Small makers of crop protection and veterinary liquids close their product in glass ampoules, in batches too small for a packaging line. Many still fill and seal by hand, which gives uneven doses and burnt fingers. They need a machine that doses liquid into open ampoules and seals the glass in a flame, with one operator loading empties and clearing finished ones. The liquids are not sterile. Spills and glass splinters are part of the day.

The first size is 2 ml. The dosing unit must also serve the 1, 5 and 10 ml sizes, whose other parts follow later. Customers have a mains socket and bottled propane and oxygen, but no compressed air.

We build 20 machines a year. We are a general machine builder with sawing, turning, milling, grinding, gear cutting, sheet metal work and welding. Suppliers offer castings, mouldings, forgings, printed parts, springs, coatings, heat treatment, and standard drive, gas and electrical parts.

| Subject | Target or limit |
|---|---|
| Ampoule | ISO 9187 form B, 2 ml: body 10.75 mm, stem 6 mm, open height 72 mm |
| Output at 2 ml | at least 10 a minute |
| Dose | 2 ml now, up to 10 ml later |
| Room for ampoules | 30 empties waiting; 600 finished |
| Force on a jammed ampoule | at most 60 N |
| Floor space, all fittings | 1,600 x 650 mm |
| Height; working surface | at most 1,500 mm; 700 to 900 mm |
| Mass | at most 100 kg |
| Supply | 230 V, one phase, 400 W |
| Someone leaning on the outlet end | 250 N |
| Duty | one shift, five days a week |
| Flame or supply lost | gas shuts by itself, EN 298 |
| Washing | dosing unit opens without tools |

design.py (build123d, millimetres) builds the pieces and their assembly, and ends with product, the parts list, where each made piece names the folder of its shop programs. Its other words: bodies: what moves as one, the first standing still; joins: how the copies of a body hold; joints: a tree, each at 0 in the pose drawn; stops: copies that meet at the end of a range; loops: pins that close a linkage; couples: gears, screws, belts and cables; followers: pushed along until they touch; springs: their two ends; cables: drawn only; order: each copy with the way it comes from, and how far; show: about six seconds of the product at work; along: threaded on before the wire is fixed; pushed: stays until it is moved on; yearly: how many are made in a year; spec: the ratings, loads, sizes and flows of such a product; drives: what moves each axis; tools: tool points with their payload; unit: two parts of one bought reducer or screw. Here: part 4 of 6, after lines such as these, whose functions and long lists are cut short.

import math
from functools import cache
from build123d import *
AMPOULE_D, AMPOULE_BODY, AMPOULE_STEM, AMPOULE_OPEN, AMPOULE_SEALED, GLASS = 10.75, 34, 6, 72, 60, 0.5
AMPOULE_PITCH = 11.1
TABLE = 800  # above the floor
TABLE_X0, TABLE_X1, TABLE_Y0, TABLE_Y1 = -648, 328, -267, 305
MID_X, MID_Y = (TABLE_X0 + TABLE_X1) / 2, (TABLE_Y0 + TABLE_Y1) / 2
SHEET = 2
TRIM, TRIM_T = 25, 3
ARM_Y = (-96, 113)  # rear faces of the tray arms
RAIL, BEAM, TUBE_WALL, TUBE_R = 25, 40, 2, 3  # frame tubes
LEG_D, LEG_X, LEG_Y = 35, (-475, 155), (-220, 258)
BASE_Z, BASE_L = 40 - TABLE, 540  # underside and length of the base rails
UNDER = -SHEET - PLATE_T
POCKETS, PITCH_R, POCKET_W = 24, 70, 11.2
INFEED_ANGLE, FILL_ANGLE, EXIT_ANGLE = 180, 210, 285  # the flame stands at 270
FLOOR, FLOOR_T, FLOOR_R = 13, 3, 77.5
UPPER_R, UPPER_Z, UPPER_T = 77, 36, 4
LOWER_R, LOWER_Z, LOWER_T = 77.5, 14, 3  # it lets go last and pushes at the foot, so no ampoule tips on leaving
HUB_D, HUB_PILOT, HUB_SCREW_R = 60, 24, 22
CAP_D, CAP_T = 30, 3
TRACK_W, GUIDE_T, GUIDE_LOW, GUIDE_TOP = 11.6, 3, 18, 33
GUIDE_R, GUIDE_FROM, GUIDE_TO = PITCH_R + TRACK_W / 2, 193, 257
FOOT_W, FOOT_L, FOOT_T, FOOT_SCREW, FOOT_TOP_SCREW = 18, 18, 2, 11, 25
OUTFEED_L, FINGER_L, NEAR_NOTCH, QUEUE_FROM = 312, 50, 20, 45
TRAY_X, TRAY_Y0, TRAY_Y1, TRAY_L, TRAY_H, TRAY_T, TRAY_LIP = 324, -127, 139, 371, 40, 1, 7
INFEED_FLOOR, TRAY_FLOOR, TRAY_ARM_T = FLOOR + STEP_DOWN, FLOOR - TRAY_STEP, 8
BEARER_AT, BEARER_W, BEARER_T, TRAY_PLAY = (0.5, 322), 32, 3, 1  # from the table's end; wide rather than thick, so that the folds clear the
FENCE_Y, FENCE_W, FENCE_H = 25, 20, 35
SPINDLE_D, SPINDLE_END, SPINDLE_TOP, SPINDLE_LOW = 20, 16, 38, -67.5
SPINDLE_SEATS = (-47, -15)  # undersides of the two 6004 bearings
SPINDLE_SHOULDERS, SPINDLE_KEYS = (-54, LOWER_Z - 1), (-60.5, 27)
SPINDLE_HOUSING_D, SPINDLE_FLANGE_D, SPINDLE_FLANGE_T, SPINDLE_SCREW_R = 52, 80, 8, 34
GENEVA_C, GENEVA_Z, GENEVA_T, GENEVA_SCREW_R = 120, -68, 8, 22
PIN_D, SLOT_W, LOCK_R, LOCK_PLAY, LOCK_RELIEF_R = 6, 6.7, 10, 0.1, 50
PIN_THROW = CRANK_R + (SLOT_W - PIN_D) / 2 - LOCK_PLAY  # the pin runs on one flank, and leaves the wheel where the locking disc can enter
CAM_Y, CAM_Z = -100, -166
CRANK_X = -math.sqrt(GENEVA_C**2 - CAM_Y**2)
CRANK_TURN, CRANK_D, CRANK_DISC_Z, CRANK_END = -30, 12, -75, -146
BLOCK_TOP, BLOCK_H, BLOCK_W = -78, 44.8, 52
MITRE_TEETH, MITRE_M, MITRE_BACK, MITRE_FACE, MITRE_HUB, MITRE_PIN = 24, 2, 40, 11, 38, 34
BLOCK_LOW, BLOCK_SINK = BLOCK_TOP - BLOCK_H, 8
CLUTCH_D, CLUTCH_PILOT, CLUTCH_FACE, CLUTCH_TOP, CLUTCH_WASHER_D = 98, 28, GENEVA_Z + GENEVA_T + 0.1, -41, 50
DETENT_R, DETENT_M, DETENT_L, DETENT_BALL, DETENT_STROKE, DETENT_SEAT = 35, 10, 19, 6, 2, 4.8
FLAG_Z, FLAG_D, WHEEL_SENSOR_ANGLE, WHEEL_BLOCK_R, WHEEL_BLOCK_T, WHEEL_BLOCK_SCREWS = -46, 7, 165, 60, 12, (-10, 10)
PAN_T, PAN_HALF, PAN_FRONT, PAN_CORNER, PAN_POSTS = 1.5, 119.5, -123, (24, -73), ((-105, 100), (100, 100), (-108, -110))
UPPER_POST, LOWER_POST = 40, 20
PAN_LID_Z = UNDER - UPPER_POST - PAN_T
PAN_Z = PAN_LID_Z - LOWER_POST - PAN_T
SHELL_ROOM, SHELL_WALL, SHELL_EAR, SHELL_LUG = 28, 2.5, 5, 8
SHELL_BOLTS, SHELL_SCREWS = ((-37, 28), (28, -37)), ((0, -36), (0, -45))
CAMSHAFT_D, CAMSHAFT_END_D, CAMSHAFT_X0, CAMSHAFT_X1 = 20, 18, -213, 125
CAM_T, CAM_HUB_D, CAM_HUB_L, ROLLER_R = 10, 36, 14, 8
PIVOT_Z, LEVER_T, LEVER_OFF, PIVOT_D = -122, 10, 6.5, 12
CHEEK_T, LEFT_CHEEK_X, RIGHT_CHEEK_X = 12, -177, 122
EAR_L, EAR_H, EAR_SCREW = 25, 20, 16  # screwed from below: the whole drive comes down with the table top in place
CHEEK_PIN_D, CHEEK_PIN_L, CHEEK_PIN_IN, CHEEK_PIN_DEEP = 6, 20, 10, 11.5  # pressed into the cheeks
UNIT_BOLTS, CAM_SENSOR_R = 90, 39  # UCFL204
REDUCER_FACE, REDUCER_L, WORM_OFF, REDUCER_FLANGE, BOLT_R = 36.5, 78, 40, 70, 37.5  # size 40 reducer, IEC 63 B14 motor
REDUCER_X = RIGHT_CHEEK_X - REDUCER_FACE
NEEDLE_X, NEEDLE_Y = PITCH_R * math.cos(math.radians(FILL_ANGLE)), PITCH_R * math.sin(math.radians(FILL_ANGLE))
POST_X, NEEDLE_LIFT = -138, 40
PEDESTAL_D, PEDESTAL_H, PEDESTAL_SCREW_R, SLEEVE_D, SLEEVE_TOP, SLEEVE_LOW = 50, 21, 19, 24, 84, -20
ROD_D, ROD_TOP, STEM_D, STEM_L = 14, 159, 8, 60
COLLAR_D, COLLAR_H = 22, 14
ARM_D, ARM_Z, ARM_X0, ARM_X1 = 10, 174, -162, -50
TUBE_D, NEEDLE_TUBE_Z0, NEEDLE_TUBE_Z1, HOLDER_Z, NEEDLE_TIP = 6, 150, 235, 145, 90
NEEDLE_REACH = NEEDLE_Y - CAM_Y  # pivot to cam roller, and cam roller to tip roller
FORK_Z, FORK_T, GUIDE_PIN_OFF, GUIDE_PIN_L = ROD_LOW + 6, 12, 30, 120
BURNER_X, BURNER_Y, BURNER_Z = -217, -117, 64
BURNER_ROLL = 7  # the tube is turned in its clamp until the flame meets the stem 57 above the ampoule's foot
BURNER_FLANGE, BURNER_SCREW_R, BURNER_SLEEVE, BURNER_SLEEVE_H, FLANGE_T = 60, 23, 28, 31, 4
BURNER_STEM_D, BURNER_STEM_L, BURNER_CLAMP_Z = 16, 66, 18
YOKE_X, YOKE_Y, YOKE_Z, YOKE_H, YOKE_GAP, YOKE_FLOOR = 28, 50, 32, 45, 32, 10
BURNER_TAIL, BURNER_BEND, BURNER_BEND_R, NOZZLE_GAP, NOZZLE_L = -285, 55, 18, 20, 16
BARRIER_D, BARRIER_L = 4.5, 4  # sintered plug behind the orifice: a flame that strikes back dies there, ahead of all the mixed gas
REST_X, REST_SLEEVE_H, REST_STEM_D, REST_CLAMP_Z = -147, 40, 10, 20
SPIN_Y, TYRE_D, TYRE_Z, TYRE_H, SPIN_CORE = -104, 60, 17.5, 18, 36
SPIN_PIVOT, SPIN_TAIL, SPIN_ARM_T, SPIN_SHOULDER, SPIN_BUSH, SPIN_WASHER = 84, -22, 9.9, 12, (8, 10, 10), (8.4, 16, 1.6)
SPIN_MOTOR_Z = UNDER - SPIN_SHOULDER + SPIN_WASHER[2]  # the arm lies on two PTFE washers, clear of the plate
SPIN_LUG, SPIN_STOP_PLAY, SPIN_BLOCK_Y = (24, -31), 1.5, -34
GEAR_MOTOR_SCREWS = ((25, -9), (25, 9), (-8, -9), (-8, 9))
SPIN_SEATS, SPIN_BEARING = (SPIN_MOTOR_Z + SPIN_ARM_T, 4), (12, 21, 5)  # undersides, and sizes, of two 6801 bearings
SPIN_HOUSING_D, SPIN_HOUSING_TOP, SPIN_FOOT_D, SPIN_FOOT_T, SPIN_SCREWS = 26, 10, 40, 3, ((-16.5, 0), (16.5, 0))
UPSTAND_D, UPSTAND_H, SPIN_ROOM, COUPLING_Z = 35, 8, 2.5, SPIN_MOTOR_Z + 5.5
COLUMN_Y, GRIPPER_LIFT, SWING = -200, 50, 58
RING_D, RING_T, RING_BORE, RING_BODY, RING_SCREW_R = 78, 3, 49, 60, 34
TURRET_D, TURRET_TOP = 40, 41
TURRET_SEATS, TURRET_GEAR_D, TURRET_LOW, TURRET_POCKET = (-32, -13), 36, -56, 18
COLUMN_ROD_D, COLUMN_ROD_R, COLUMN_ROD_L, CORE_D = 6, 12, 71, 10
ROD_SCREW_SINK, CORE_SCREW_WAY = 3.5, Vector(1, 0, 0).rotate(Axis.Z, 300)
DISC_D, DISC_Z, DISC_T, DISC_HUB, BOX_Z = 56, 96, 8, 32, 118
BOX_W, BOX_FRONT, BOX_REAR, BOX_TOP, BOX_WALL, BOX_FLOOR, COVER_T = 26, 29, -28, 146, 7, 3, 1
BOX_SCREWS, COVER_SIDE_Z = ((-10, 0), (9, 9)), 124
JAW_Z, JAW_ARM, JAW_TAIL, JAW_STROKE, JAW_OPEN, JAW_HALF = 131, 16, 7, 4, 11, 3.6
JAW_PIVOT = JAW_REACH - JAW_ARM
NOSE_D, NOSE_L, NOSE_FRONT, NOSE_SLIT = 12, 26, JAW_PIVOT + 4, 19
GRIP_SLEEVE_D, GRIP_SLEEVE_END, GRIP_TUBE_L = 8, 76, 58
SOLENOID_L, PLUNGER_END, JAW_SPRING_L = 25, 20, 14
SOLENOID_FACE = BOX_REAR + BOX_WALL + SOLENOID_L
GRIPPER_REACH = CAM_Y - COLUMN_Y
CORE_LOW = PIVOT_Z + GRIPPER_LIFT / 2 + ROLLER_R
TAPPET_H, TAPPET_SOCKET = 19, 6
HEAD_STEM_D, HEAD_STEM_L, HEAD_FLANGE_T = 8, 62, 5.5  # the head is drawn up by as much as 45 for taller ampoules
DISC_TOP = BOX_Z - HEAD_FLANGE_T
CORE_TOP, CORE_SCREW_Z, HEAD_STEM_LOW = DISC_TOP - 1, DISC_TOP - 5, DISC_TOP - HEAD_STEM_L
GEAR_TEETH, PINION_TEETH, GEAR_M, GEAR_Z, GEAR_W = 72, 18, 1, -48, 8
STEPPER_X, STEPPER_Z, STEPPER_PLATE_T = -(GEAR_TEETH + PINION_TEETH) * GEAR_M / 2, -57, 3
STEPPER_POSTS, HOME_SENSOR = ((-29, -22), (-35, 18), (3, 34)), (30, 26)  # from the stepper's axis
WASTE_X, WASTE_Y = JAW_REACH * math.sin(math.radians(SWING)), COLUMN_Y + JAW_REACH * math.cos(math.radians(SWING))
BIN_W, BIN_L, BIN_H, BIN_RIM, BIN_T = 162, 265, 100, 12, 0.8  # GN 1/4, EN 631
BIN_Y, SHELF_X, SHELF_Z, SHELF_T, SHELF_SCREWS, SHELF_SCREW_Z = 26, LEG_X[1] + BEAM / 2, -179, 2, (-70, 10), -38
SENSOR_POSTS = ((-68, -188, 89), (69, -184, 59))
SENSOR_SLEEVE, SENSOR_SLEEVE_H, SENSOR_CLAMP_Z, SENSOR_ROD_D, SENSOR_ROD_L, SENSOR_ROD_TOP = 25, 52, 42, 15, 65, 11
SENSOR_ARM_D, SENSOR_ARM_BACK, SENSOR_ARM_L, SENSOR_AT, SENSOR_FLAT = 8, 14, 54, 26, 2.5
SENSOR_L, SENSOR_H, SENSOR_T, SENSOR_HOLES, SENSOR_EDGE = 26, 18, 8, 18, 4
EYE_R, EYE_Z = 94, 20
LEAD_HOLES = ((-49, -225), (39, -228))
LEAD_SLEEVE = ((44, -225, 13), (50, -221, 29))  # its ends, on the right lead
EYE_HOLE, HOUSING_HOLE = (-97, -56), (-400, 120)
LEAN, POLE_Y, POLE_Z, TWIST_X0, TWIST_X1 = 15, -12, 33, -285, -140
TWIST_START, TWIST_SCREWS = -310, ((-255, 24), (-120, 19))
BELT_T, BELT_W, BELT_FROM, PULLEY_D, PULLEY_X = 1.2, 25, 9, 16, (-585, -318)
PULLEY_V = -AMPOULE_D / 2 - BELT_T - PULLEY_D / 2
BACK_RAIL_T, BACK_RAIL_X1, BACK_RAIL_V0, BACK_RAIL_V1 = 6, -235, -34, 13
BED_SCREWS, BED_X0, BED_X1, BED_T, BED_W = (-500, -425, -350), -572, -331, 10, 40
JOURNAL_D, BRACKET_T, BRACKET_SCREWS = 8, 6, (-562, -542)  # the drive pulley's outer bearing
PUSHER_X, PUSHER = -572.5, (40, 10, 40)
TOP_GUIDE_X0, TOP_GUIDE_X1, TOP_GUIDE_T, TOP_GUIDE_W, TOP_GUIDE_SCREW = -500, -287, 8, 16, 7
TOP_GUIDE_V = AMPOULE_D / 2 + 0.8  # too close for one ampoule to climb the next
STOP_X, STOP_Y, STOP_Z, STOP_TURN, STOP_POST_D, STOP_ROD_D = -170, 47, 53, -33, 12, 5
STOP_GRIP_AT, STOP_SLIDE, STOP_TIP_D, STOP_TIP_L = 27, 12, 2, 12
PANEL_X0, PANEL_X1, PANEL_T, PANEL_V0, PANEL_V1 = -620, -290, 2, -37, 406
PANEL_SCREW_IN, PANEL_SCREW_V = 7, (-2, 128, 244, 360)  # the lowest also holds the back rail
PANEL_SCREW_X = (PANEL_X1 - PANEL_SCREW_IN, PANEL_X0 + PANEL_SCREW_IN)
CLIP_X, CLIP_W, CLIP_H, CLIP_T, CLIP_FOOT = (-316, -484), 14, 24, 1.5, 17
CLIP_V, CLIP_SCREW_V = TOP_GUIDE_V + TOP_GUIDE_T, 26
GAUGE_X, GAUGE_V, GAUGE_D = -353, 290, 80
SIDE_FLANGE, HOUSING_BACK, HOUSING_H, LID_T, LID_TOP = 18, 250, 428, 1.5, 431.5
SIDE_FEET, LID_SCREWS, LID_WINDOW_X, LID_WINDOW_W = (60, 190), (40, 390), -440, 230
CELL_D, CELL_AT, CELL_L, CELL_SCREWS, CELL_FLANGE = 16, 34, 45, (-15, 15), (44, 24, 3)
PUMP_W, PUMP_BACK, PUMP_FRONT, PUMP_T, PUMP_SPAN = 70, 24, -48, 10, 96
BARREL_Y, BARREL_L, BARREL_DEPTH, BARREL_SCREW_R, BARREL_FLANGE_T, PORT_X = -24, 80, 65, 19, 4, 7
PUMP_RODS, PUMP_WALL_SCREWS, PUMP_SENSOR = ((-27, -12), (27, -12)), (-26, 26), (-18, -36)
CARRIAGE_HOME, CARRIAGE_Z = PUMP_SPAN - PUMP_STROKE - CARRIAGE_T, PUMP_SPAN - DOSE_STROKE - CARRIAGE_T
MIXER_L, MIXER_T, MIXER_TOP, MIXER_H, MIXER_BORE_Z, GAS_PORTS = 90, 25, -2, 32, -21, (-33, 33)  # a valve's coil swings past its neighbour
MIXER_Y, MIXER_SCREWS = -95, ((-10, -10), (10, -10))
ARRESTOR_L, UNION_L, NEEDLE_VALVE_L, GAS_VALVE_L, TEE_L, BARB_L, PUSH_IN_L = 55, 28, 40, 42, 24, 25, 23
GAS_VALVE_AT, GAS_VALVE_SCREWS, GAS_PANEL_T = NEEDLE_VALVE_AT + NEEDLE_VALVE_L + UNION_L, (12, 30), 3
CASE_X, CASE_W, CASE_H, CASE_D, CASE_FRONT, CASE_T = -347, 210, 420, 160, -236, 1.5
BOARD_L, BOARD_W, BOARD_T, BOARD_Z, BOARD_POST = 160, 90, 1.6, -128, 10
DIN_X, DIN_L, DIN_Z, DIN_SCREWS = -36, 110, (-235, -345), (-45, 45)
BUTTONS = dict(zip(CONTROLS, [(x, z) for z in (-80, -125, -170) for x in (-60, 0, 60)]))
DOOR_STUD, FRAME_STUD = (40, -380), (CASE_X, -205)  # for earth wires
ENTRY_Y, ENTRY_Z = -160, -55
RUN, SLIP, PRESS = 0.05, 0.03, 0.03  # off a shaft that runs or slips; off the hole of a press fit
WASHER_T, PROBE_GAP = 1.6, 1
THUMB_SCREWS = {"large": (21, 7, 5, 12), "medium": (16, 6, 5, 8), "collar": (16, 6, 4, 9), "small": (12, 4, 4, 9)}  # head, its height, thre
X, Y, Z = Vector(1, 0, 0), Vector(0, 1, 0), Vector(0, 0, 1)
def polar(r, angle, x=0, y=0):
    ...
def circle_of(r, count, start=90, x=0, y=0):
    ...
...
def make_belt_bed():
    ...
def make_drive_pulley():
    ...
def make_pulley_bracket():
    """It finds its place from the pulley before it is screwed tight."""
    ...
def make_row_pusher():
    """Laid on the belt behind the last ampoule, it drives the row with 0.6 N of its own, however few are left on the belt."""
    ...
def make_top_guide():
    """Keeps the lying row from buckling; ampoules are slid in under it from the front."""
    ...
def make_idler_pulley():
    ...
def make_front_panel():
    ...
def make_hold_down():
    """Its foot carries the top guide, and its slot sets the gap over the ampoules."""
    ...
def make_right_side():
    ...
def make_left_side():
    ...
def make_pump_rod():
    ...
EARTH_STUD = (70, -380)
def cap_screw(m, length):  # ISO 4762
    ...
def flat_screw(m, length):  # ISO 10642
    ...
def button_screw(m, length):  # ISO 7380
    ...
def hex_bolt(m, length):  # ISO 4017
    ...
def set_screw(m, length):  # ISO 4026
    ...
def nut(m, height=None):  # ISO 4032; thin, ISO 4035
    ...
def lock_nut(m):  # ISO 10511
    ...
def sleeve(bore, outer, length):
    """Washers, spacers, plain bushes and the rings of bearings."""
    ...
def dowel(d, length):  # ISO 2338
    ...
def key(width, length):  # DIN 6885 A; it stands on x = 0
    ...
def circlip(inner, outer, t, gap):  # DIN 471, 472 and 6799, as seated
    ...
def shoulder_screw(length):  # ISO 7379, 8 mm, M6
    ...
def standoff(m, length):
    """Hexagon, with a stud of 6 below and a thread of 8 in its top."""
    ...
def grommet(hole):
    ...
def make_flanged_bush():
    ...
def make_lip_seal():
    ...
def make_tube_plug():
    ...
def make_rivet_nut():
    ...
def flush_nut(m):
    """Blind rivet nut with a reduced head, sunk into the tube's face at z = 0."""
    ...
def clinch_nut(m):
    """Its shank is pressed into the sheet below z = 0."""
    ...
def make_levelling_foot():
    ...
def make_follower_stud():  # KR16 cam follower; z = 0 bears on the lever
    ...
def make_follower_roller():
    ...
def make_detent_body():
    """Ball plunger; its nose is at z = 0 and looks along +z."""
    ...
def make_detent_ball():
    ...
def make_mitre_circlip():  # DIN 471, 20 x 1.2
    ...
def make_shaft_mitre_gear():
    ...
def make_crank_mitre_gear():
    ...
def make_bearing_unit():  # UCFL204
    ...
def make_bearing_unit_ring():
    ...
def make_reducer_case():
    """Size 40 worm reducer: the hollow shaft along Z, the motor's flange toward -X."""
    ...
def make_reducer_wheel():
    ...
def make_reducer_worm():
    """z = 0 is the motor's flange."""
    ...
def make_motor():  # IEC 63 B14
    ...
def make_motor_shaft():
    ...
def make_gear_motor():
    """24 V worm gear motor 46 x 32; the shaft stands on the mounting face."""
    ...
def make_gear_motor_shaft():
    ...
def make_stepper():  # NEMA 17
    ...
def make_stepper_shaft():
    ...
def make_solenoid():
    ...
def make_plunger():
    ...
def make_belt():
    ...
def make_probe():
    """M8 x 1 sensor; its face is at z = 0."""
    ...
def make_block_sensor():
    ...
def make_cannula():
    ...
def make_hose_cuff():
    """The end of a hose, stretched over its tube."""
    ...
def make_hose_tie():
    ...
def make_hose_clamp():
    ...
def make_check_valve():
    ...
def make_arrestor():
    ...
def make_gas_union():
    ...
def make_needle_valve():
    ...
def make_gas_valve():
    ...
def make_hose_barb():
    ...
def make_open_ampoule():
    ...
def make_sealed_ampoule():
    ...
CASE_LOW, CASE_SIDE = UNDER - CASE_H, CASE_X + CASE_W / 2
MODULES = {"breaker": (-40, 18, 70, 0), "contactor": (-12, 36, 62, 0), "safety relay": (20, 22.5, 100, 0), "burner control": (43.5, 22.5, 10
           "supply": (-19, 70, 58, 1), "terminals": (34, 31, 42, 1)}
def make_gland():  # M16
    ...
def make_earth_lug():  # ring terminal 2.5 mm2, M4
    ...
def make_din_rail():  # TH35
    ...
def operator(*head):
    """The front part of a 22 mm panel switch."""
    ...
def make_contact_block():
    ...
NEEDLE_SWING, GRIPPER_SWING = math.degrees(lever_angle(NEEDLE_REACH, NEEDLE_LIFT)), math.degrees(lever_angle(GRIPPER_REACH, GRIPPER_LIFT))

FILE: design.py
NEEDLE_LEVER = facing(POST_X - LEVER_OFF - LEVER_T, CAM_Y - NEEDLE_REACH, PIVOT_Z, X, Y) * Rot(0, 0, NEEDLE_SWING)
GRIPPER_LEVER = facing(LEVER_OFF + LEVER_T, CAM_Y + GRIPPER_REACH, PIVOT_Z, -X, -Y) * Rot(0, 0, GRIPPER_SWING)
LEVERS = (NEEDLE_LEVER, GRIPPER_LEVER)
STUB_ENDS = (facing(LEFT_CHEEK_X, CAM_Y - NEEDLE_REACH, PIVOT_Z, -X), facing(RIGHT_CHEEK_X + CHEEK_T, CAM_Y + GRIPPER_REACH, PIVOT_Z, X))
APEX = at(CRANK_X, CAM_Y, CAM_Z)
FOLLOWERS = [place * Pos(k * reach, 0, LEVER_T) for place, reach in zip(LEVERS, (NEEDLE_REACH, GRIPPER_REACH)) for k in (1, 2)]
NEEDLE_CAM, GRIPPER_CAM, SHAFT_GEAR = CAMSHAFT * Pos(0, 0, POST_X), CAMSHAFT * Rot(180, 0, 0), CAMSHAFT * Pos(0, 0, CRANK_X)
SHAFT_KEYS = [CAMSHAFT * Pos(d / 2 - 3.5, 0, x) for x, _, d in CAM_KEYS]
REDUCER, MOTOR = CAMSHAFT * Pos(0, 0, REDUCER_X), at(REDUCER_X, CAM_Y - WORM_OFF, CAM_Z - REDUCER_FLANGE)
BEARING_UNIT, CRANK = facing(LEFT_CHEEK_X, CAM_Y, CAM_Z, -X, Y), at(CRANK_X, CAM_Y, 0, CRANK_TURN)
CAM_PROBE = facing(POST_X - CAM_T / 2 - PROBE_GAP, CAM_Y, CAM_Z - CAM_SENSOR_R, X)
HOME_PROBE = at(STEPPER_X + HOME_SENSOR[0], COLUMN_Y + HOME_SENSOR[1], GEAR_Z - PROBE_GAP)
PUMP_PROBE = PUMP * Pos(*PUMP_SENSOR, CARRIAGE_HOME - PROBE_GAP)
WHEEL_OUT = Vector(*polar(1, WHEEL_SENSOR_ANGLE))
WHEEL_PROBE = facing(*polar(CLUTCH_D / 2 + PROBE_GAP, WHEEL_SENSOR_ANGLE), FLAG_Z, -WHEEL_OUT, Z.cross(WHEEL_OUT))
FLAME_CELL = at() * Location(SIGHT_LINE) * Pos(0, 0, CELL_AT)
BALL_Z = GENEVA_Z + GENEVA_T - DETENT_SEAT / 2 + DETENT_BALL / math.sqrt(2)  # in its seat
SLEEVE_WAY = Vector(LEAD_SLEEVE[1]) - Vector(LEAD_SLEEVE[0])
ON_LEAD = facing(*LEAD_SLEEVE[0], SLEEVE_WAY)

POST, NEEDLE = at(POST_X, NEEDLE_Y), at(NEEDLE_X, NEEDLE_Y)
BURNER, REST, DRUM = at(BURNER_X, BURNER_Y), at(REST_X, BURNER_Y), facing(BURNER_X, BURNER_Y, BURNER_Z, -Y, X)
BURNER_TUBE = at(0, BURNER_Y, BURNER_Z) * Rot(BURNER_ROLL, 0, 0)
NOZZLE = BURNER_TUBE * toward(*polar(BURNER_LEG, BURNER_BEND, BURNER_CORNER), 0, Vector(*polar(1, BURNER_BEND)))
ROLLER, ROLLER_MOTOR = at(0, SPIN_Y), at(0, SPIN_Y, SPIN_MOTOR_Z)
STEPPER, STEPPER_SHAFT = at(STEPPER_X, COLUMN_Y, STEPPER_Z), at(STEPPER_X, COLUMN_Y, 0, 180 / PINION_TEETH)
COLUMN_RODS, JAW = circle_of(COLUMN_ROD_R, 3, 120), at(0, COLUMN_Y + JAW_PIVOT, JAW_Z)
SENSOR_BASES = [at(x, y, 0, turn) for (x, y, _), turn in zip(SENSOR_POSTS, (-90, 90))]
SENSOR_RODS = [at(x, y, z, math.degrees(math.atan2(COLUMN_Y - y, -x))) for x, y, z in SENSOR_POSTS]
SENSOR_ARMS = [place * Location(Plane((0, 0, 0), x_dir=side, z_dir=X)) for place, side in zip(SENSOR_RODS, (-Y, Y))]
SENSORS = [place * Location(Plane((SENSOR_FLAT + SENSOR_T, 0, SENSOR_AT), x_dir=Z, z_dir=-X)) for place in SENSOR_ARMS]
STOP = at(STOP_X, STOP_Y, 0, STOP_TURN)
BACK_RAIL, PANEL = INFEED * Pos(0, 0, -BACK_RAIL_T), INFEED * Pos(0, 0, -BACK_RAIL_T - PANEL_T)
BELT_MOTOR = BACK_RAIL * Pos(PULLEY_X[0], PULLEY_V)
DRIVE_PULLEY, IDLER = INFEED * Pos(PULLEY_X[0], PULLEY_V) * Rot(0, 0, 180), INFEED * Pos(PULLEY_X[1], PULLEY_V)
BARREL, CARRIAGE = PUMP * Pos(0, BARREL_Y, PUMP_SPAN + PUMP_T), PUMP * Pos(0, 0, CARRIAGE_Z)
GAS_LINES = [MIXER * Location(Plane((x, MIXER_TOP - MIXER_H, MIXER_T / 2), x_dir=Z, z_dir=-Y)) for x in GAS_PORTS]
GAS_OUTLET = MIXER * Location(Plane((MIXER_L / 2, MIXER_BORE_Z, MIXER_T / 2), x_dir=-Y, z_dir=X))
PROPANE_INLET, TEE = [line * Pos(0, 0, GAS_VALVE_AT + GAS_VALVE_L) for line in GAS_LINES]  # the gauge reads the oxygen alone, ahead of its valve
GAUGE_FITTING = BACK_RAIL * Pos(GAUGE_X, GAUGE_V, -9) * Rot(180, 0, 0)
CUFFS = [NEEDLE * Pos(0, 0, NEEDLE_TUBE_Z1 + 2) * Rot(0, 0, -35), facing(BURNER_TAIL - 2, BURNER_Y, BURNER_Z, -X, Z), GAS_OUTLET * Pos(0, 0, BARB_L + 1)]
BOARD, ENTRY = CHASSIS * Pos(0, BOARD_Z, BOARD_POST), facing(CASE_SIDE, ENTRY_Y, ENTRY_Z, X, Y)
ON_RAIL = {name: CHASSIS * Pos(DIN_X + x, DIN_Z[row]) for name, (x, _, _, row) in MODULES.items()}
LEGS = [(x, y) for x in LEG_X for y in LEG_Y]
SIDE_NUTS = [*[facing(TABLE_X0 + TRIM_T, MIXER_Y + x, z, -X) for x, z in MIXER_SCREWS], *[facing(SHELF_X, y, SHELF_SCREW_Z, X) for y in SHELF_SCREWS]]
ON_DOOR = {name: DOOR * Pos(*where) for name, where in BUTTONS.items()}
MAINS_PLUG = facing(-560, 330, 18.25 - TABLE, Y, X)
FLIP = Rot(180, 0, 0)
PISTON_SCREW = CARRIAGE * Pos(0, BARREL_Y, THUMB_SCREWS["large"][3]) * FLIP
EARTHS = (CHASSIS * Pos(*EARTH_STUD) * Rot(0, 0, 180), at(*FRAME_STUD, UNDER - CASE_T) * FLIP * Rot(0, 0, -90), DOOR * Pos(*DOOR_STUD, -CASE_T) * FLIP * Rot(0, 0, 180))

IN_LINE = [-LOWER_R - 5.6 - AMPOULE_PITCH * k for k in range(41)]
INFEED_ROW = [at() * twisted(x) * (Pos(0, 0.15, 0.65) if TWIST_X0 - 6 < x < TWIST_X1 + 6 else Pos()) for x in IN_LINE]
IN_WHEEL = [at(*polar(PITCH_R, INFEED_ANGLE + 360 * k / POCKETS), FLOOR) for k in (0, 1, 2, 4)]
OUTFEED_ROW = [OUTFEED * Pos(QUEUE_FROM + AMPOULE_PITCH * k, 0, FLOOR) for k in range(25)]
IN_TRAY = [at(TRAY_X + 8 + 9.7 * row, TRAY_Y0 + 7.5 + AMPOULE_PITCH * (k + row % 2 / 2), TRAY_FLOOR) for row in range(6) for k in range(23)]


def above(spots, z, place=at()):
    return [place * Pos(x, y, z) for x, y in spots]


def below(spots, z, place=at()):
    return [place * Pos(x, y, z) * FLIP for x, y in spots]


def bearing_on(r, out, z, length=0):
    """The place of a screw whose tip touches a shaft of that radius."""
    return toward(*(out * (r + length) + Z * z), out)


if __name__ == "__main__":
    long_rail, end_rail, cross_rail, base_rail, leg = make_long_rail(), make_end_rail(), make_cross_rail(), make_base_rail(), make_leg()
    long_trim, end_trim, tray_arm, tray_bearer, guide_foot = make_long_trim(), make_end_trim(), make_tray_arm(), make_tray_bearer(), make_guide_foot()
    large_thumb_screw, medium_thumb_screw, pillar, jaw = make_large_thumb_screw(), make_thumb_screw(), make_pillar(), make_jaw()
    column_rod, pump_rod, sensor_base, sensor_rod, sensor_arm = make_column_rod(), make_pump_rod(), make_sensor_base(), make_sensor_rod(), make_sensor_arm()
    gear_motor, gear_motor_shaft, stepper, probe, block_sensor = make_gear_motor(), make_gear_motor_shaft(), make_stepper(), make_probe(), make_block_sensor()
    open_ampoule, sealed_ampoule, flanged_bush, hose_barb, din_rail = make_open_ampoule(), make_sealed_ampoule(), make_flanged_bush(), make_hose_barb(), make_din_rail()
    tube_plug, rivet_nut, levelling_foot, follower_stud, follower_roller = make_tube_plug(), make_rivet_nut(), make_levelling_foot(), make_follower_stud(), make_follower_roller()
    hose_cuff, hose_tie, check_valve, arrestor, needle_valve = make_hose_cuff(), make_hose_tie(), make_check_valve(), make_arrestor(), make_needle_valve()
    gas_valve, gland, contact_block, earth_lug, knob = make_gas_valve(), make_gland(), make_contact_block(), make_earth_lug(), operator((29, 6), (22, 24))
    small_thumb_screw, hold_down, gas_union = make_small_thumb_screw(), make_hold_down(), make_gas_union()
    detent_body, detent_ball = make_detent_body(), make_detent_ball()
    RAIL_Z, RAIL_IN = -SHEET - RAIL / 2, TRIM_T + RAIL / 2
    assembly = Compound(children=[
        # frame and table
        *[at(x, MID_Y, BASE_Z + BEAM / 2, turn) * base_rail for x, turn in zip(LEG_X, (-90, 90))],  # Base rail
        at(sum(LEG_X) / 2, MID_Y, BASE_Z + BEAM / 2) * make_tie_rail(),  # Tie rail-1
        *[place * leg for place in above(LEGS, BASE_Z + BEAM)],  # Leg
        *[at(x, MID_Y, UNDER - BEAM / 2, 90) * cross_rail for x in LEG_X],  # Cross rail
        *[at(MID_X, y, RAIL_Z) * long_rail for y in (TABLE_Y0 + RAIL_IN, TABLE_Y1 - RAIL_IN)],  # Long rail
        *[at(x, MID_Y, RAIL_Z, turn) * end_rail for x, turn in ((TABLE_X0 + RAIL_IN, -90), (TABLE_X1 - RAIL_IN, 90))],  # End rail
        *[facing(x, MID_Y + s * BASE_L / 2, BASE_Z + BEAM / 2, Y * s, X) * tube_plug for s in (-1, 1) for x in LEG_X],  # Tube plug
        *[place * rivet_nut for place in below(LEGS, BASE_Z)],  # Rivet nut
        *[place * levelling_foot for place in above(LEGS, -TABLE)],  # Levelling foot
        *[place * nut(10) for place in below(LEGS, BASE_Z - 2)],  # Foot nut
        at() * make_mechanism_plate(),  # Mechanism plate-1
        *[place * flat_screw(8, 30) for place in above(PLATE_BOLTS, -SHEET)],  # Plate bolt
        *[place * flush_nut(8) for place in above(PLATE_BOLTS, UNDER)],  # Plate rivet nut
        *[place * flush_nut(5) for place in SIDE_NUTS],  # Rail rivet nut
        *[place * flush_nut(4) for place in above(LONG_TRIM_SCREWS + END_TRIM_SCREWS, -SHEET)],  # Trim rivet nut
        at() * make_top_sheet(),  # Top sheet-1
        *[facing(MID_X, y, TRIM_T, -Z, side) * long_trim for y, side in ((TABLE_Y0, -X), (TABLE_Y1, X))],  # Long trim
        *[facing(x, MID_Y, TRIM_T, -Z, side) * end_trim for x, side in ((TABLE_X0, Y), (TABLE_X1, -Y))],  # End trim
        *[place * flat_screw(4, 16) for place in above(LONG_TRIM_SCREWS + END_TRIM_SCREWS[:-2], TRIM_T)],  # Trim screw
        at(TABLE_X1 - TRIM + FENCE_W, (FENCE_Y + TABLE_Y1) / 2, TRIM_T, 90) * make_fence(),  # Fence-1
        *[place * flat_screw(4, 20) for place in above(END_TRIM_SCREWS[-2:], 2 * TRIM_T)],  # Fence screw
        *[facing(TABLE_X1, y, 0, -Y, X) * tray_arm for y in ARM_Y],  # Tray arm
        *[at(TABLE_X1 + x, 0, TRAY_FLOOR - TRAY_T - BEARER_T) * tray_bearer for x in BEARER_AT],  # Tray bearer
        at(TRAY_X, 0, TRAY_FLOOR - TRAY_T) * make_tray(),  # Tray-1
        *[place * grommet(12) for place in above([*LEAD_HOLES, EYE_HOLE], 0)],  # Lead grommet
        at(*HOUSING_HOLE) * grommet(25),  # Housing grommet-1
        # spindle, Geneva drive and star wheel
        at() * make_spindle_housing(),  # Spindle housing-1
        *[place * cap_screw(5, 16) for place in below(circle_of(SPINDLE_SCREW_R, 3, 30), UNDER - SPINDLE_FLANGE_T)],  # Spindle housing screw
        at(z=5) * FLIP * make_lip_seal(),  # Spindle seal-1
        *[at(z=z) * sleeve(27.2, 42, 12) for z in SPINDLE_SEATS],  # Spindle bearing outer ring
        *[at(z=z) * sleeve(SPINDLE_D, 27, 12) for z in SPINDLE_SEATS],  # Spindle bearing inner ring
        at() * make_spindle_spacer(),  # Spindle spacer-1
        at(z=SPINDLE_SEATS[0] - 1.75) * circlip(36.5, 44.5, 1.75, 7),  # Spindle circlip-1
        at() * make_spindle(),  # Spindle-1
        *[at(SPINDLE_END / 2 - 3, 0, z) * key(5, 12) for z in SPINDLE_KEYS],  # Spindle key
        at() * make_geneva_hub(),  # Geneva hub-1
        at(z=GENEVA_Z) * make_geneva_wheel(),  # Geneva wheel-1
        *[place * detent_body for place in below(DETENTS, CLUTCH_FACE)],  # Clutch plunger
        *[place * detent_ball for place in below(DETENTS, BALL_Z + DETENT_STROKE - DETENT_BALL / 2)],  # Clutch ball
        at(z=GENEVA_Z - CAP_T) * make_clutch_washer(),  # Clutch washer-1
        at(z=UPPER_Z + UPPER_T) * make_wheel_cap(),  # Wheel cap-1
        *[place * Pos(0, 0, CAP_T) * button_screw(6, 16) for place in (at(z=GENEVA_Z) * FLIP, at(z=UPPER_Z + UPPER_T))],  # Wheel screw
        at() * make_wheel_hub(),  # Wheel hub-1
        at(z=LOWER_Z + LOWER_T) * FLIP * make_lower_disc(),  # Lower disc-1
        *[place * flat_screw(4, 10) for place in below(circle_of(HUB_SCREW_R, 3), LOWER_Z)],  # Disc screw
        at(0, -HUB_SCREW_R, LOWER_Z) * dowel(5, 26),  # Wheel dowel-1
        at(z=UPPER_Z) * make_upper_disc(),  # Upper disc-1
        CRANK * make_geneva_crank(),  # Geneva crank-1
        CRANK * Pos(PIN_THROW, 0, CRANK_DISC_Z) * dowel(PIN_D, 14),  # Geneva pin-1
        CRANK * Pos(0, 0, CAM_Z) * make_crank_mitre_gear(),  # Crank mitre gear-1
        CRANK * toward(0, -18, CAM_Z + MITRE_PIN, Y) * dowel(4, 36),  # Crank gear pin-1
        at(CRANK_X, CAM_Y, BLOCK_LOW) * make_crank_block(),  # Crank block-1
        *[place * flanged_bush for place in (at(CRANK_X, CAM_Y, BLOCK_TOP), at(CRANK_X, CAM_Y, BLOCK_LOW) * FLIP)],  # Crank bush
        *[place * pillar for place in above(PILLAR_SPOTS, 0)],  # Pillar
        *[place * sleeve(6.4, 12, WASHER_T) for place in below(PILLAR_SPOTS, BLOCK_LOW + BLOCK_SINK)],  # Crank block washer
        *[place * cap_screw(6, 50) for place in below(PILLAR_SPOTS, BLOCK_LOW + BLOCK_SINK - WASHER_T)],  # Crank block screw
        *[place * flat_screw(6, 25) for place in above(PILLAR_SPOTS, -SHEET)],  # Pillar screw
        # guards
        *[place * standoff(4, UPPER_POST) for place in below(PAN_POSTS, UNDER)],  # Lid standoff
        at(z=PAN_LID_Z) * make_pan_lid(),  # Pan lid-1
        WHEEL_BLOCK * make_sensor_block(),  # Sensor block-1
        *[place * button_screw(4, 12) for place in below(WHEEL_BLOCK_SPOTS, PAN_LID_Z)],  # Sensor block screw
        *[place * standoff(4, LOWER_POST) for place in below(PAN_POSTS, PAN_LID_Z)],  # Pan standoff
        at(z=PAN_Z) * make_geneva_pan(),  # Geneva pan-1
        *[place * cap_screw(4, 8) for place in below(PAN_POSTS, PAN_Z)],  # Pan screw
        APEX * make_front_mitre_guard(),  # Front mitre guard-1
        APEX * make_rear_mitre_guard(),  # Rear mitre guard-1
        *[place * cap_screw(4, 16) for place in below(SHELL_SCREWS, BLOCK_LOW - CAM_Z - SHELL_LUG, APEX)],  # Guard screw
        *[APEX * toward(x, -SHELL_EAR, z, -Y) * cap_screw(4, 16) for x, z in SHELL_BOLTS],  # Guard bolt
        *[APEX * toward(x, SHELL_EAR, z, Y) * lock_nut(4) for x, z in SHELL_BOLTS],  # Guard nut
        # camshaft, levers and main drive
        CAMSHAFT * make_camshaft(),  # Camshaft-1
        *[place * key(6, CAM_KEYS[0][1]) for place in SHAFT_KEYS[::2]],  # Cam key
        SHAFT_KEYS[1] * key(6, CAM_KEYS[1][1]),  # Mitre key-1
        SHAFT_KEYS[3] * key(6, CAM_KEYS[3][1]),  # Reducer key-1
        NEEDLE_CAM * make_needle_cam(),  # Needle cam-1
        GRIPPER_CAM * make_gripper_cam(),  # Gripper cam-1
        SHAFT_GEAR * make_shaft_mitre_gear(),  # Camshaft mitre gear-1
        SHAFT_GEAR * Pos(0, 0, MITRE_BACK + 0.02) * make_mitre_circlip(),  # Mitre circlip-1
        *[place * bearing_on((CAMSHAFT_D - RUN) / 2, Y, z, 8) * set_screw(6, 8) for place, z in ((NEEDLE_CAM, CAM_HUB_L - 1), (GRIPPER_CAM, CAM_HUB_L - 1), (SHAFT_GEAR, MITRE_PIN))],  # Cam set screw
        facing(LEFT_CHEEK_X, 0, 0, X, Y) * make_left_cheek(),  # Left cheek-1
        facing(RIGHT_CHEEK_X, 0, 0, X, Y) * make_right_cheek(),  # Right cheek-1
        *[place * cap_screw(6, 30) for place in below(CHEEK_SCREWS, UNDER - EAR_H)],  # Cheek screw
        *[place * dowel(CHEEK_PIN_D, CHEEK_PIN_L) for place in above(CHEEK_PINS, UNDER - CHEEK_PIN_DEEP)],  # Cheek dowel
        BEARING_UNIT * make_bearing_unit(),  # Bearing unit-1
        BEARING_UNIT * make_bearing_unit_ring(),  # Bearing unit ring-1
        BEARING_UNIT * bearing_on((CAMSHAFT_D - RUN) / 2, X, 29.3, 5) * set_screw(6, 5),  # Bearing set screw-1
        *[BEARING_UNIT * Pos(s * UNIT_BOLTS / 2, 0, 12) * hex_bolt(10, 25) for s in (-1, 1)],  # Bearing bolt
        NEEDLE_LEVER * make_needle_stub(),  # Needle stub-1
        GRIPPER_LEVER * make_gripper_stub(),  # Gripper stub-1
        *[place * sleeve(6.4, 18, WASHER_T) for place in STUB_ENDS],  # Stub washer
        *[place * Pos(0, 0, WASHER_T) * cap_screw(6, 12) for place in STUB_ENDS],  # Stub screw
        NEEDLE_LEVER * make_needle_lever(),  # Needle lever-1
        GRIPPER_LEVER * make_gripper_lever(),  # Gripper lever-1
        *[place * sleeve(PIVOT_D + 0.02, PIVOT_D + 2, LEVER_T) for place in LEVERS],  # Lever bush
        *[place * Pos(0, 0, LEVER_T + 0.15) * circlip(11.5, 15.5, 1, 3.3) for place in LEVERS],  # Lever circlip
        *[place * follower_stud for place in FOLLOWERS],  # Follower stud
        *[place * follower_roller for place in FOLLOWERS],  # Follower roller
        *[place * Pos(0, 0, -LEVER_T) * FLIP * nut(6) for place in FOLLOWERS],  # Follower nut
        REDUCER * make_reducer_case(),  # Reducer case-1
        REDUCER * make_reducer_wheel(),  # Reducer wheel-1
        MOTOR * make_reducer_worm(),  # Reducer worm-1
        *[place * cap_screw(6, 20) for place in above(circle_of(BOLT_R, 4, 45), REDUCER_FACE + CHEEK_T, REDUCER)],  # Reducer screw
        MOTOR * make_motor(),  # Motor-1
        MOTOR * make_motor_shaft(),  # Motor shaft-1
        *[place * hex_bolt(5, 12) for place in above(circle_of(BOLT_R, 4, 45), 5, MOTOR)],  # Motor bolt
        *[place * probe for place in (CAM_PROBE, HOME_PROBE, PUMP_PROBE, WHEEL_PROBE)],  # Proximity sensor
        *[place * FLIP * nut(8, 4) for place in (facing(LEFT_CHEEK_X, CAM_Y, CAM_Z - CAM_SENSOR_R, X), STEPPER * Pos(*HOME_SENSOR), PUMP * Pos(*PUMP_SENSOR), WHEEL_PROBE * Pos(0, 0, CLUTCH_D / 2 + PROBE_GAP - WHEEL_BLOCK_R - WHEEL_BLOCK_T / 2))],  # Sensor nut
        # track
        at(z=FLOOR - FLOOR_T) * make_floor_plate(),  # Floor plate-1
        *[place * sleeve(4.3, 8, FLOOR - FLOOR_T) for place in above(FLOOR_POSTS, 0)],  # Floor spacer
        *[place * flat_screw(4, 25) for place in above(FLOOR_POSTS, FLOOR)],  # Floor screw
        at(*FLOOR_POSTS[-1], -SHEET) * FLIP * nut(4),  # Floor nut-1
        at(turn=GUIDE_FROM) * make_outer_guide(),  # Outer guide-1
        OUTFEED * Pos(0, -TRACK_W / 2) * Rot(90, 0, 0) * make_near_rail(),  # Near rail-1
        OUTFEED * Pos(0, RAIL_OUT) * Rot(90, 0, 0) * make_exit_finger(),  # Exit finger-1
        *[place * guide_foot for place in FEET],  # Guide foot
        *[place * toward(-GUIDE_T, 0, FOOT_TOP_SCREW, -X) * flat_screw(3, 10) for place in FEET],  # Guide screw
        *[place * toward(FOOT_T, 0, FOOT_TOP_SCREW, X) * lock_nut(3) for place in FEET],  # Guide nut
        *[place * button_screw(4, 12) for place in above(FOOT_SCREWS, FOOT_T)],  # Guide foot screw
        EYE * block_sensor,  # Ampoule sensor-1
        *[place * sleeve(3.2, 6, EYE_Z) for place in above(EYE_SCREWS, 0)],  # Sensor spacer
        *[place * cap_screw(3, 40) for place in above(EYE_SCREWS, EYE_Z + SENSOR_T)],  # Ampoule sensor screw
        # needle post
        POST * make_needle_sleeve(),  # Needle sleeve-1
        *[place * flat_screw(4, 35) for place in above(PEDESTAL_SCREWS, PEDESTAL_H)],  # Pedestal screw
        *[POST * Pos(0, 0, z) * sleeve(ROD_D, ROD_D + 2, 15) for z in (SLEEVE_LOW, SLEEVE_TOP - 18)],  # Needle bush
        POST * Pos(0, 0, SLEEVE_TOP - 3) * sleeve(ROD_D - RUN, 20, 3),  # Wiper-1
        POST * make_lift_rod(),  # Lift rod-1
        POST * Pos(0, 0, FORK_Z) * make_needle_fork(),  # Needle fork-1
        POST * bearing_on((12 - SLIP) / 2, X, FORK_Z + FORK_T / 2, 6) * set_screw(5, 6),  # Fork set screw-1
        POST * Pos(0, GUIDE_PIN_OFF, -SHEET - 0.5 - GUIDE_PIN_L) * dowel(8, GUIDE_PIN_L),  # Guide pin-1
        POST * Pos(0, 0, FORK_Z + FORK_T) * make_needle_spring(),  # Needle spring-1
        POST * Pos(0, 0, ROD_TOP - COLLAR_H) * make_clamp_collar(),  # Clamp collar-1
        POST * make_needle_head(),  # Needle head-1
        facing(0, NEEDLE_Y, ARM_Z, X, Z) * make_needle_arm(),  # Needle arm-1
        NEEDLE * make_needle_tube(),  # Needle tube-1
        NEEDLE * make_needle_holder(),  # Needle holder-1
        NEEDLE * make_cannula(),  # Cannula-1
        *[place * small_thumb_screw for place in (NEEDLE * bearing_on(TUBE_D / 2, X, ARM_Z), *above(circle_of(BARREL_SCREW_R, 2, 0), BARREL_FLANGE_T - THUMB_SCREWS["small"][3], BARREL))],  # Small thumb screw
        *[place * large_thumb_screw for place in (POST * Pos(0, 0, ARM_Z + (ARM_D - RUN) / 2), BURNER * Pos(0, 0, BURNER_Z + TUBE_D / 2), PISTON_SCREW)],  # Large thumb screw
        POST * bearing_on((STEM_D - RUN) / 2, -Y, ROD_TOP - COLLAR_H / 2) * make_collar_screw(),  # Collar screw-1

        *[place * medium_thumb_screw for place in (REST * bearing_on((REST_STEM_D - RUN) / 2, -Y, REST_CLAMP_Z), STOP * Pos(0, 0, STOP_Z + STOP_ROD_D / 2), *[base * bearing_on((SENSOR_ROD_D - RUN) / 2, -Y, SENSOR_CLAMP_Z) for base in SENSOR_BASES], *[post * Pos(0, 0, SENSOR_ARM_D / 2) for post in SENSOR_RODS])],  # Thumb screw
        CUFFS[0] * hose_cuff,  # Hose cuff-1
        *[place * hose_cuff for place in CUFFS[1:]],  # Gas hose cuff
        *[place * Pos(0, 0, -11) * hose_tie for place in CUFFS[:2]],  # Hose tie
        CUFFS[2] * Pos(0, 0, -14.5) * make_hose_clamp(),  # Hose clamp-1
        # burner
        BURNER * make_burner_base(),  # Burner base-1
        *[place * flat_screw(4, 16) for place in above(FLANGE_SCREWS, FLANGE_T)],  # Flange screw
        BURNER * bearing_on((BURNER_STEM_D - RUN) / 2, -Y, BURNER_CLAMP_Z, 8) * cap_screw(5, 8),  # Burner clamp screw-1
        BURNER * make_burner_stem(),  # Burner stem-1
        BURNER * make_burner_yoke(),  # Burner yoke-1
        BURNER * Pos(0, 0, YOKE_Z + YOKE_FLOOR) * sleeve(6.4, 18, WASHER_T),  # Yoke washer-1
        BURNER * Pos(0, 0, YOKE_Z + YOKE_FLOOR + WASHER_T) * button_screw(6, 12),  # Yoke screw-1
        DRUM * make_burner_drum(),  # Burner drum-1
        DRUM * Pos(0, 0, YOKE_Y / 2) * make_knurled_nut(),  # Knurled nut-1
        BURNER_TUBE * make_burner_tube(),  # Burner tube-1
        NOZZLE * make_nozzle(),  # Nozzle-1
        NOZZLE * dowel(BARRIER_D, BARRIER_L),  # Flame barrier-1
        facing(BURNER_TAIL, BURNER_Y, BURNER_Z, X) * make_burner_tail(),  # Burner tail-1
        REST * make_rest_base(),  # Rest base-1
        REST * make_burner_rest(),  # Burner rest-1
        # spin roller
        ROLLER_MOTOR * make_roller_arm(),  # Roller arm-1
        ROLLER_MOTOR * Pos(SPIN_PIVOT, 0) * sleeve(*SPIN_BUSH),  # Roller arm bush-1
        *[place * sleeve(*SPIN_WASHER) for place in below(SPIN_ARM_SCREWS, SPIN_MOTOR_Z)],  # Roller arm washer
        *[place * shoulder_screw(SPIN_SHOULDER) for place in below(SPIN_ARM_SCREWS, UNDER)],  # Roller arm screw
        *[place * gear_motor for place in (ROLLER_MOTOR, BELT_MOTOR)],  # Gear motor
        *[place * gear_motor_shaft for place in (ROLLER_MOTOR, BELT_MOTOR)],  # Gear motor shaft
        *[place * flat_screw(3, 14) for place in above(GEAR_MOTOR_SCREWS, SPIN_ARM_T, ROLLER_MOTOR)],  # Roller motor screw
        ROLLER * make_roller_shaft(),  # Roller shaft-1
        ROLLER * bearing_on(2.5, Y, COUPLING_Z, 4) * set_screw(3, 4),  # Coupling set screw-1
        *[ROLLER * Pos(0, 0, z) * sleeve(15.1, *SPIN_BEARING[1:]) for z in SPIN_SEATS],  # Roller bearing outer ring
        *[ROLLER * Pos(0, 0, z) * sleeve(SPIN_BEARING[0], 14.9, SPIN_BEARING[2]) for z in SPIN_SEATS],  # Roller bearing inner ring
        ROLLER * make_roller_spacer(),  # Roller spacer-1
        ROLLER * make_roller_housing(),  # Roller housing-1
        *[place * cap_screw(3, 10) for place in above(SPIN_SCREWS, SPIN_SEATS[0] + SPIN_FOOT_T, ROLLER)],  # Roller housing screw
        ROLLER * make_roller_upstand(),  # Roller upstand-1
        ROLLER * make_roller_hub(),  # Roller hub-1
        ROLLER * bearing_on((10 - SLIP) / 2, X, TYRE_Z - 3.5, 8) * set_screw(4, 8),  # Roller set screw-1
        ROLLER * make_roller_tyre(),  # Roller tyre-1
        at(SPIN_TAIL, SPIN_Y + SPIN_BLOCK_Y, UNDER - 12) * make_spring_block(),  # Spring block-1
        *[place * cap_screw(4, 20) for place in below(SPIN_BLOCK_SCREWS, UNDER - 12)],  # Spring block screw
        facing(SPIN_TAIL, SPIN_Y + SPIN_BLOCK_Y, UNDER - 5, Y) * make_roller_spring(),  # Roller spring-1
        # gripper
        COLUMN * make_turret_ring(),  # Turret ring-1
        *[place * flat_screw(3, 16) for place in above(RING_SCREWS, RING_T)],  # Turret ring screw
        *[COLUMN * Pos(0, 0, z) * sleeve(46.1, 52, 7) for z in TURRET_SEATS],  # Turret bearing outer ring
        *[COLUMN * Pos(0, 0, z) * sleeve(TURRET_D, 45.9, 7) for z in TURRET_SEATS],  # Turret bearing inner ring
        COLUMN * make_turret_spacer(),  # Turret spacer-1
        COLUMN * Pos(0, 0, TURRET_SEATS[0] - 1.5) * circlip(48.9, 53.5, 1.5, 9),  # Turret circlip-1
        COLUMN * make_turret(),  # Turret-1
        *[COLUMN * Pos(0, 0, z) * sleeve(CORE_D, CORE_D + 2, 12) for z in (TURRET_LOW + TURRET_POCKET, TURRET_TOP - 12)],  # Core bush
        *[place * sleeve(COLUMN_ROD_D, COLUMN_ROD_D + 2, 10) for place in above(COLUMN_RODS, TURRET_TOP - 10, COLUMN)],  # Column bush
        COLUMN * make_turret_gear(),  # Turret gear-1
        COLUMN * bearing_on((TURRET_GEAR_D - SLIP) / 2, -Y, TURRET_LOW + 4, 5) * set_screw(4, 5),  # Gear set screw-1
        STEPPER * make_stepper_plate(),  # Stepper plate-1
        *[place * standoff(4, 40) for place in below(STEPPER_SPOTS, UNDER)],  # Stepper standoff
        *[place * cap_screw(4, 10) for place in below(STEPPER_SPOTS, STEPPER_Z)],  # Stepper plate screw
        STEPPER * stepper,  # Swing stepper-1
        STEPPER_SHAFT * Pos(0, 0, STEPPER_Z) * make_stepper_shaft(),  # Swing stepper shaft-1
        *[place * cap_screw(3, 6) for place in above(NEMA_SCREWS, STEPPER_PLATE_T, STEPPER)],  # Swing stepper screw
        STEPPER_SHAFT * make_pinion(),  # Pinion-1
        STEPPER_SHAFT * bearing_on(2, Y, GEAR_Z + GEAR_W + 4.5, 5) * set_screw(3, 5),  # Pinion set screw-1
        COLUMN * make_core_tube(),  # Core tube-1
        COLUMN * make_tappet(),  # Tappet-1
        COLUMN * toward(0, -2, CORE_LOW + 8.5, -Y) * sleeve(4.6, 6, 7),  # Lead bush-1
        *[place * set_screw(3, 4) for place in (COLUMN * bearing_on((CORE_D - RUN) / 2, -X, CORE_LOW + TAPPET_H - 3, 4), ARM_AXIS * bearing_on(TUBE_D / 2, X, GRIP_SLEEVE_END - 3.5, 4))],  # Gripper set screw
        COLUMN * Pos(0, 0, CORE_LOW + TAPPET_H) * make_gripper_spring(),  # Gripper spring-1
        *[place * column_rod for place in above(COLUMN_RODS, 0, COLUMN)],  # Column rod
        COLUMN * make_column_disc(),  # Column disc-1
        *[place * cap_screw(3, 20) for place in above(COLUMN_RODS, DISC_TOP - ROD_SCREW_SINK, COLUMN)],  # Column rod screw
        COLUMN * make_head_stem(),  # Head stem-1
        COLUMN * bearing_on((HEAD_STEM_D - RUN) / 2, CORE_SCREW_WAY, CORE_SCREW_Z, 10) * set_screw(4, 10),  # Core set screw-1
        COLUMN * make_gripper_head(),  # Gripper head-1
        *[place * button_screw(3, 8) for place in above(BOX_SCREWS, BOX_Z + BOX_FLOOR, COLUMN)],  # Head screw
        facing(0, COLUMN_Y, BOX_TOP, -Z, -X) * make_head_cover(),  # Head cover-1
        *[place * button_screw(3, 5) for place in (*above([(0, BOX_FRONT - BOX_WALL / 2), (0, BOX_REAR + BOX_WALL / 2)], BOX_TOP, COLUMN), *[COLUMN * toward(s * (BOX_W / 2 + 0.1 + COVER_T), BOX_REAR + BOX_WALL / 2, COVER_SIDE_Z, X * s) for s in (-1, 1)])],  # Cover screw
        ARM_AXIS * make_solenoid(),  # Solenoid-1
        ARM_AXIS * make_plunger(),  # Plunger-1
        ARM_AXIS * Pos(0, 0, BOX_REAR) * FLIP * sleeve(6.4, 12, WASHER_T),  # Solenoid washer-1
        ARM_AXIS * Pos(0, 0, BOX_REAR - WASHER_T) * FLIP * cap_screw(6, 16),  # Solenoid screw-1
        ARM_AXIS * Pos(0, 0, SOLENOID_FACE) * make_jaw_spring(),  # Jaw spring-1
        ARM_AXIS * Pos(0, 0, SOLENOID_FACE + JAW_SPRING_L) * circlip(5, 11, 0.7, 4.1),  # Plunger clip-1
        ARM_AXIS * make_gripper_sleeve(),  # Gripper sleeve-1
        ARM_AXIS * bearing_on((GRIP_SLEEVE_D - SLIP) / 2, Y, BOX_FRONT - BOX_WALL / 2, 6) * set_screw(3, 6),  # Sleeve set screw-1
        ARM_AXIS * make_gripper_tube(),  # Gripper tube-1
        ARM_AXIS * make_gripper_nose(),  # Gripper nose-1
        ARM_AXIS * make_pull_rod(),  # Pull rod-1
        *[JAW * Rot(0, turn, 0) * jaw for turn in (0, 180)],  # Jaw
        JAW * Pos(0, 0, -NOSE_D / 2) * dowel(2, NOSE_D),  # Jaw pivot-1
        JAW * Pos(0, -JAW_TAIL, -3.5) * dowel(2, 7),  # Jaw pin-1
        at(WASTE_X, WASTE_Y) * make_waste_funnel(),  # Waste funnel-1
        at(WASTE_X, WASTE_Y) * make_funnel_spout(),  # Funnel spout-1
        at(WASTE_X, WASTE_Y) * make_spout_collar(),  # Spout collar-1
        CHUTE * make_waste_chute(),  # Waste chute-1
        facing(SHELF_X, 0, 0, X, Y) * make_bin_shelf(),  # Bin shelf-1
        *[facing(SHELF_X + SHELF_T, y, SHELF_SCREW_Z, X) * cap_screw(5, 16) for y in SHELF_SCREWS],  # Shelf screw
        at(SHELF_X + SHELF_T + 1 + BIN_W / 2, BIN_Y, SHELF_Z) * make_waste_bin(),  # Waste bin-1
        # sensor posts and infeed stop
        *[place * sensor_base for place in SENSOR_BASES],  # Sensor base
        *[place * sensor_rod for place in SENSOR_RODS],  # Sensor rod
        *[place * sensor_arm for place in SENSOR_ARMS],  # Sensor arm
        *[place * block_sensor for place in SENSORS],  # Lift sensor
        *[place * Pos(s * SENSOR_HOLES / 2) * FLIP * button_screw(3, 14) for place in SENSORS for s in (-1, 1)],  # Lift sensor screw
        ON_LEAD * sleeve(5, 7, SLEEVE_WAY.length),  # Lead sleeve-1
        STOP * make_stop_post(),  # Stop post-1
        STOP * Pos(0, 0, UNDER) * FLIP * cap_screw(5, 25),  # Stop post screw-1
        STOP * toward(0, 0, STOP_Z, X) * make_stop_rod(),  # Stop rod-1
        STOP * toward(STOP_GRIP_AT, 0, STOP_Z, X) * make_stop_grip(),  # Stop grip-1
        # infeed and housing
        at() * make_twist_block(),  # Twist block-1
        *[place * sleeve(4.3, 9, 0.8) for place in above(TWIST_SCREWS, 6)],  # Twist block washer
        *[place * cap_screw(4, 16) for place in above(TWIST_SCREWS, 6.8)],  # Twist block screw
        facing(PANEL_X1 - SIDE_FLANGE, 0, 0, X, Y) * make_right_side(),  # Right side-1
        facing(PANEL_X0 + SIDE_FLANGE, 0, 0, -X, -Y) * make_left_side(),  # Left side-1
        *[place * clinch_nut(4) for place in below([(x, v) for x in PANEL_SCREW_X for v in PANEL_SCREW_V], -PANEL_T, PANEL)],  # Panel nut
        *[facing(x, HOUSING_BACK - PANEL_T, z, -Y) * clinch_nut(4) for x in PANEL_SCREW_X for z in LID_SCREWS],  # Lid nut
        *[place * cap_screw(4, 12) for place in above(SIDE_SCREWS, PANEL_T)],  # Side screw
        *[place * nut(4) for place in below(SIDE_SCREWS[2:], -SHEET)],  # Side nut
        PANEL * make_front_panel(),  # Front panel-1
        *[place * button_screw(4, 6) for place in above([(x, v) for x in PANEL_SCREW_X for v in PANEL_SCREW_V[1:]], PANEL_T, PANEL)],  # Panel screw
        BACK_RAIL * make_back_rail(),  # Back rail-1
        *[INFEED * Pos(x, PANEL_SCREW_V[0]) * flat_screw(4, 12) for x in PANEL_SCREW_X],  # Back rail screw
        INFEED * Pos(0, BED_V) * make_belt_bed(),  # Belt bed-1
        *[place * cap_screw(4, 20) for place in below([(x, BED_V) for x in BED_SCREWS], 0, PANEL)],  # Bed screw
        *[place * flat_screw(3, 10) for place in above(GEAR_MOTOR_SCREWS, BACK_RAIL_T, BELT_MOTOR)],  # Belt motor screw
        DRIVE_PULLEY * make_drive_pulley(),  # Drive pulley-1
        DRIVE_PULLEY * bearing_on(2.5, -Y, 4.5, 6) * set_screw(3, 6),  # Pulley set screw-1
        INFEED * Pos(0, 0, BED_W) * make_pulley_bracket(),  # Pulley bracket-1
        DRIVE_PULLEY * Pos(0, 0, BED_W) * sleeve(JOURNAL_D, JOURNAL_D + 2, BRACKET_T),  # Pulley bush-1
        *[INFEED * Pos(x, BED_V, BED_W + BRACKET_T) * cap_screw(4, 20) for x in BRACKET_SCREWS],  # Bracket screw
        IDLER * make_idler_pulley(),  # Idler pulley-1
        IDLER * shoulder_screw(40),  # Idler screw-1
        IDLER * Pos(0, 0, -BACK_RAIL_T) * FLIP * nut(6),  # Idler nut-1
        INFEED * make_belt(),  # Belt-1
        INFEED * Pos(PUSHER_X, -AMPOULE_D / 2, 0.5) * make_row_pusher(),  # Row pusher-1
        INFEED * Pos(0, TOP_GUIDE_V) * make_top_guide(),  # Top guide-1
        *[INFEED * toward(x, CLIP_V + CLIP_T, TOP_GUIDE_SCREW, Y) * button_screw(3, 8) for x in CLIP_X],  # Top guide screw
        *[BACK_RAIL * Pos(x, CLIP_V) * hold_down for x in CLIP_X],  # Hold-down
        *[BACK_RAIL * Pos(x, CLIP_SCREW_V, CLIP_T) * button_screw(4, 6) for x in CLIP_X],  # Hold-down screw
        *[PANEL * Pos(x, CLIP_SCREW_V) * FLIP * clinch_nut(4) for x in CLIP_X],  # Hold-down nut
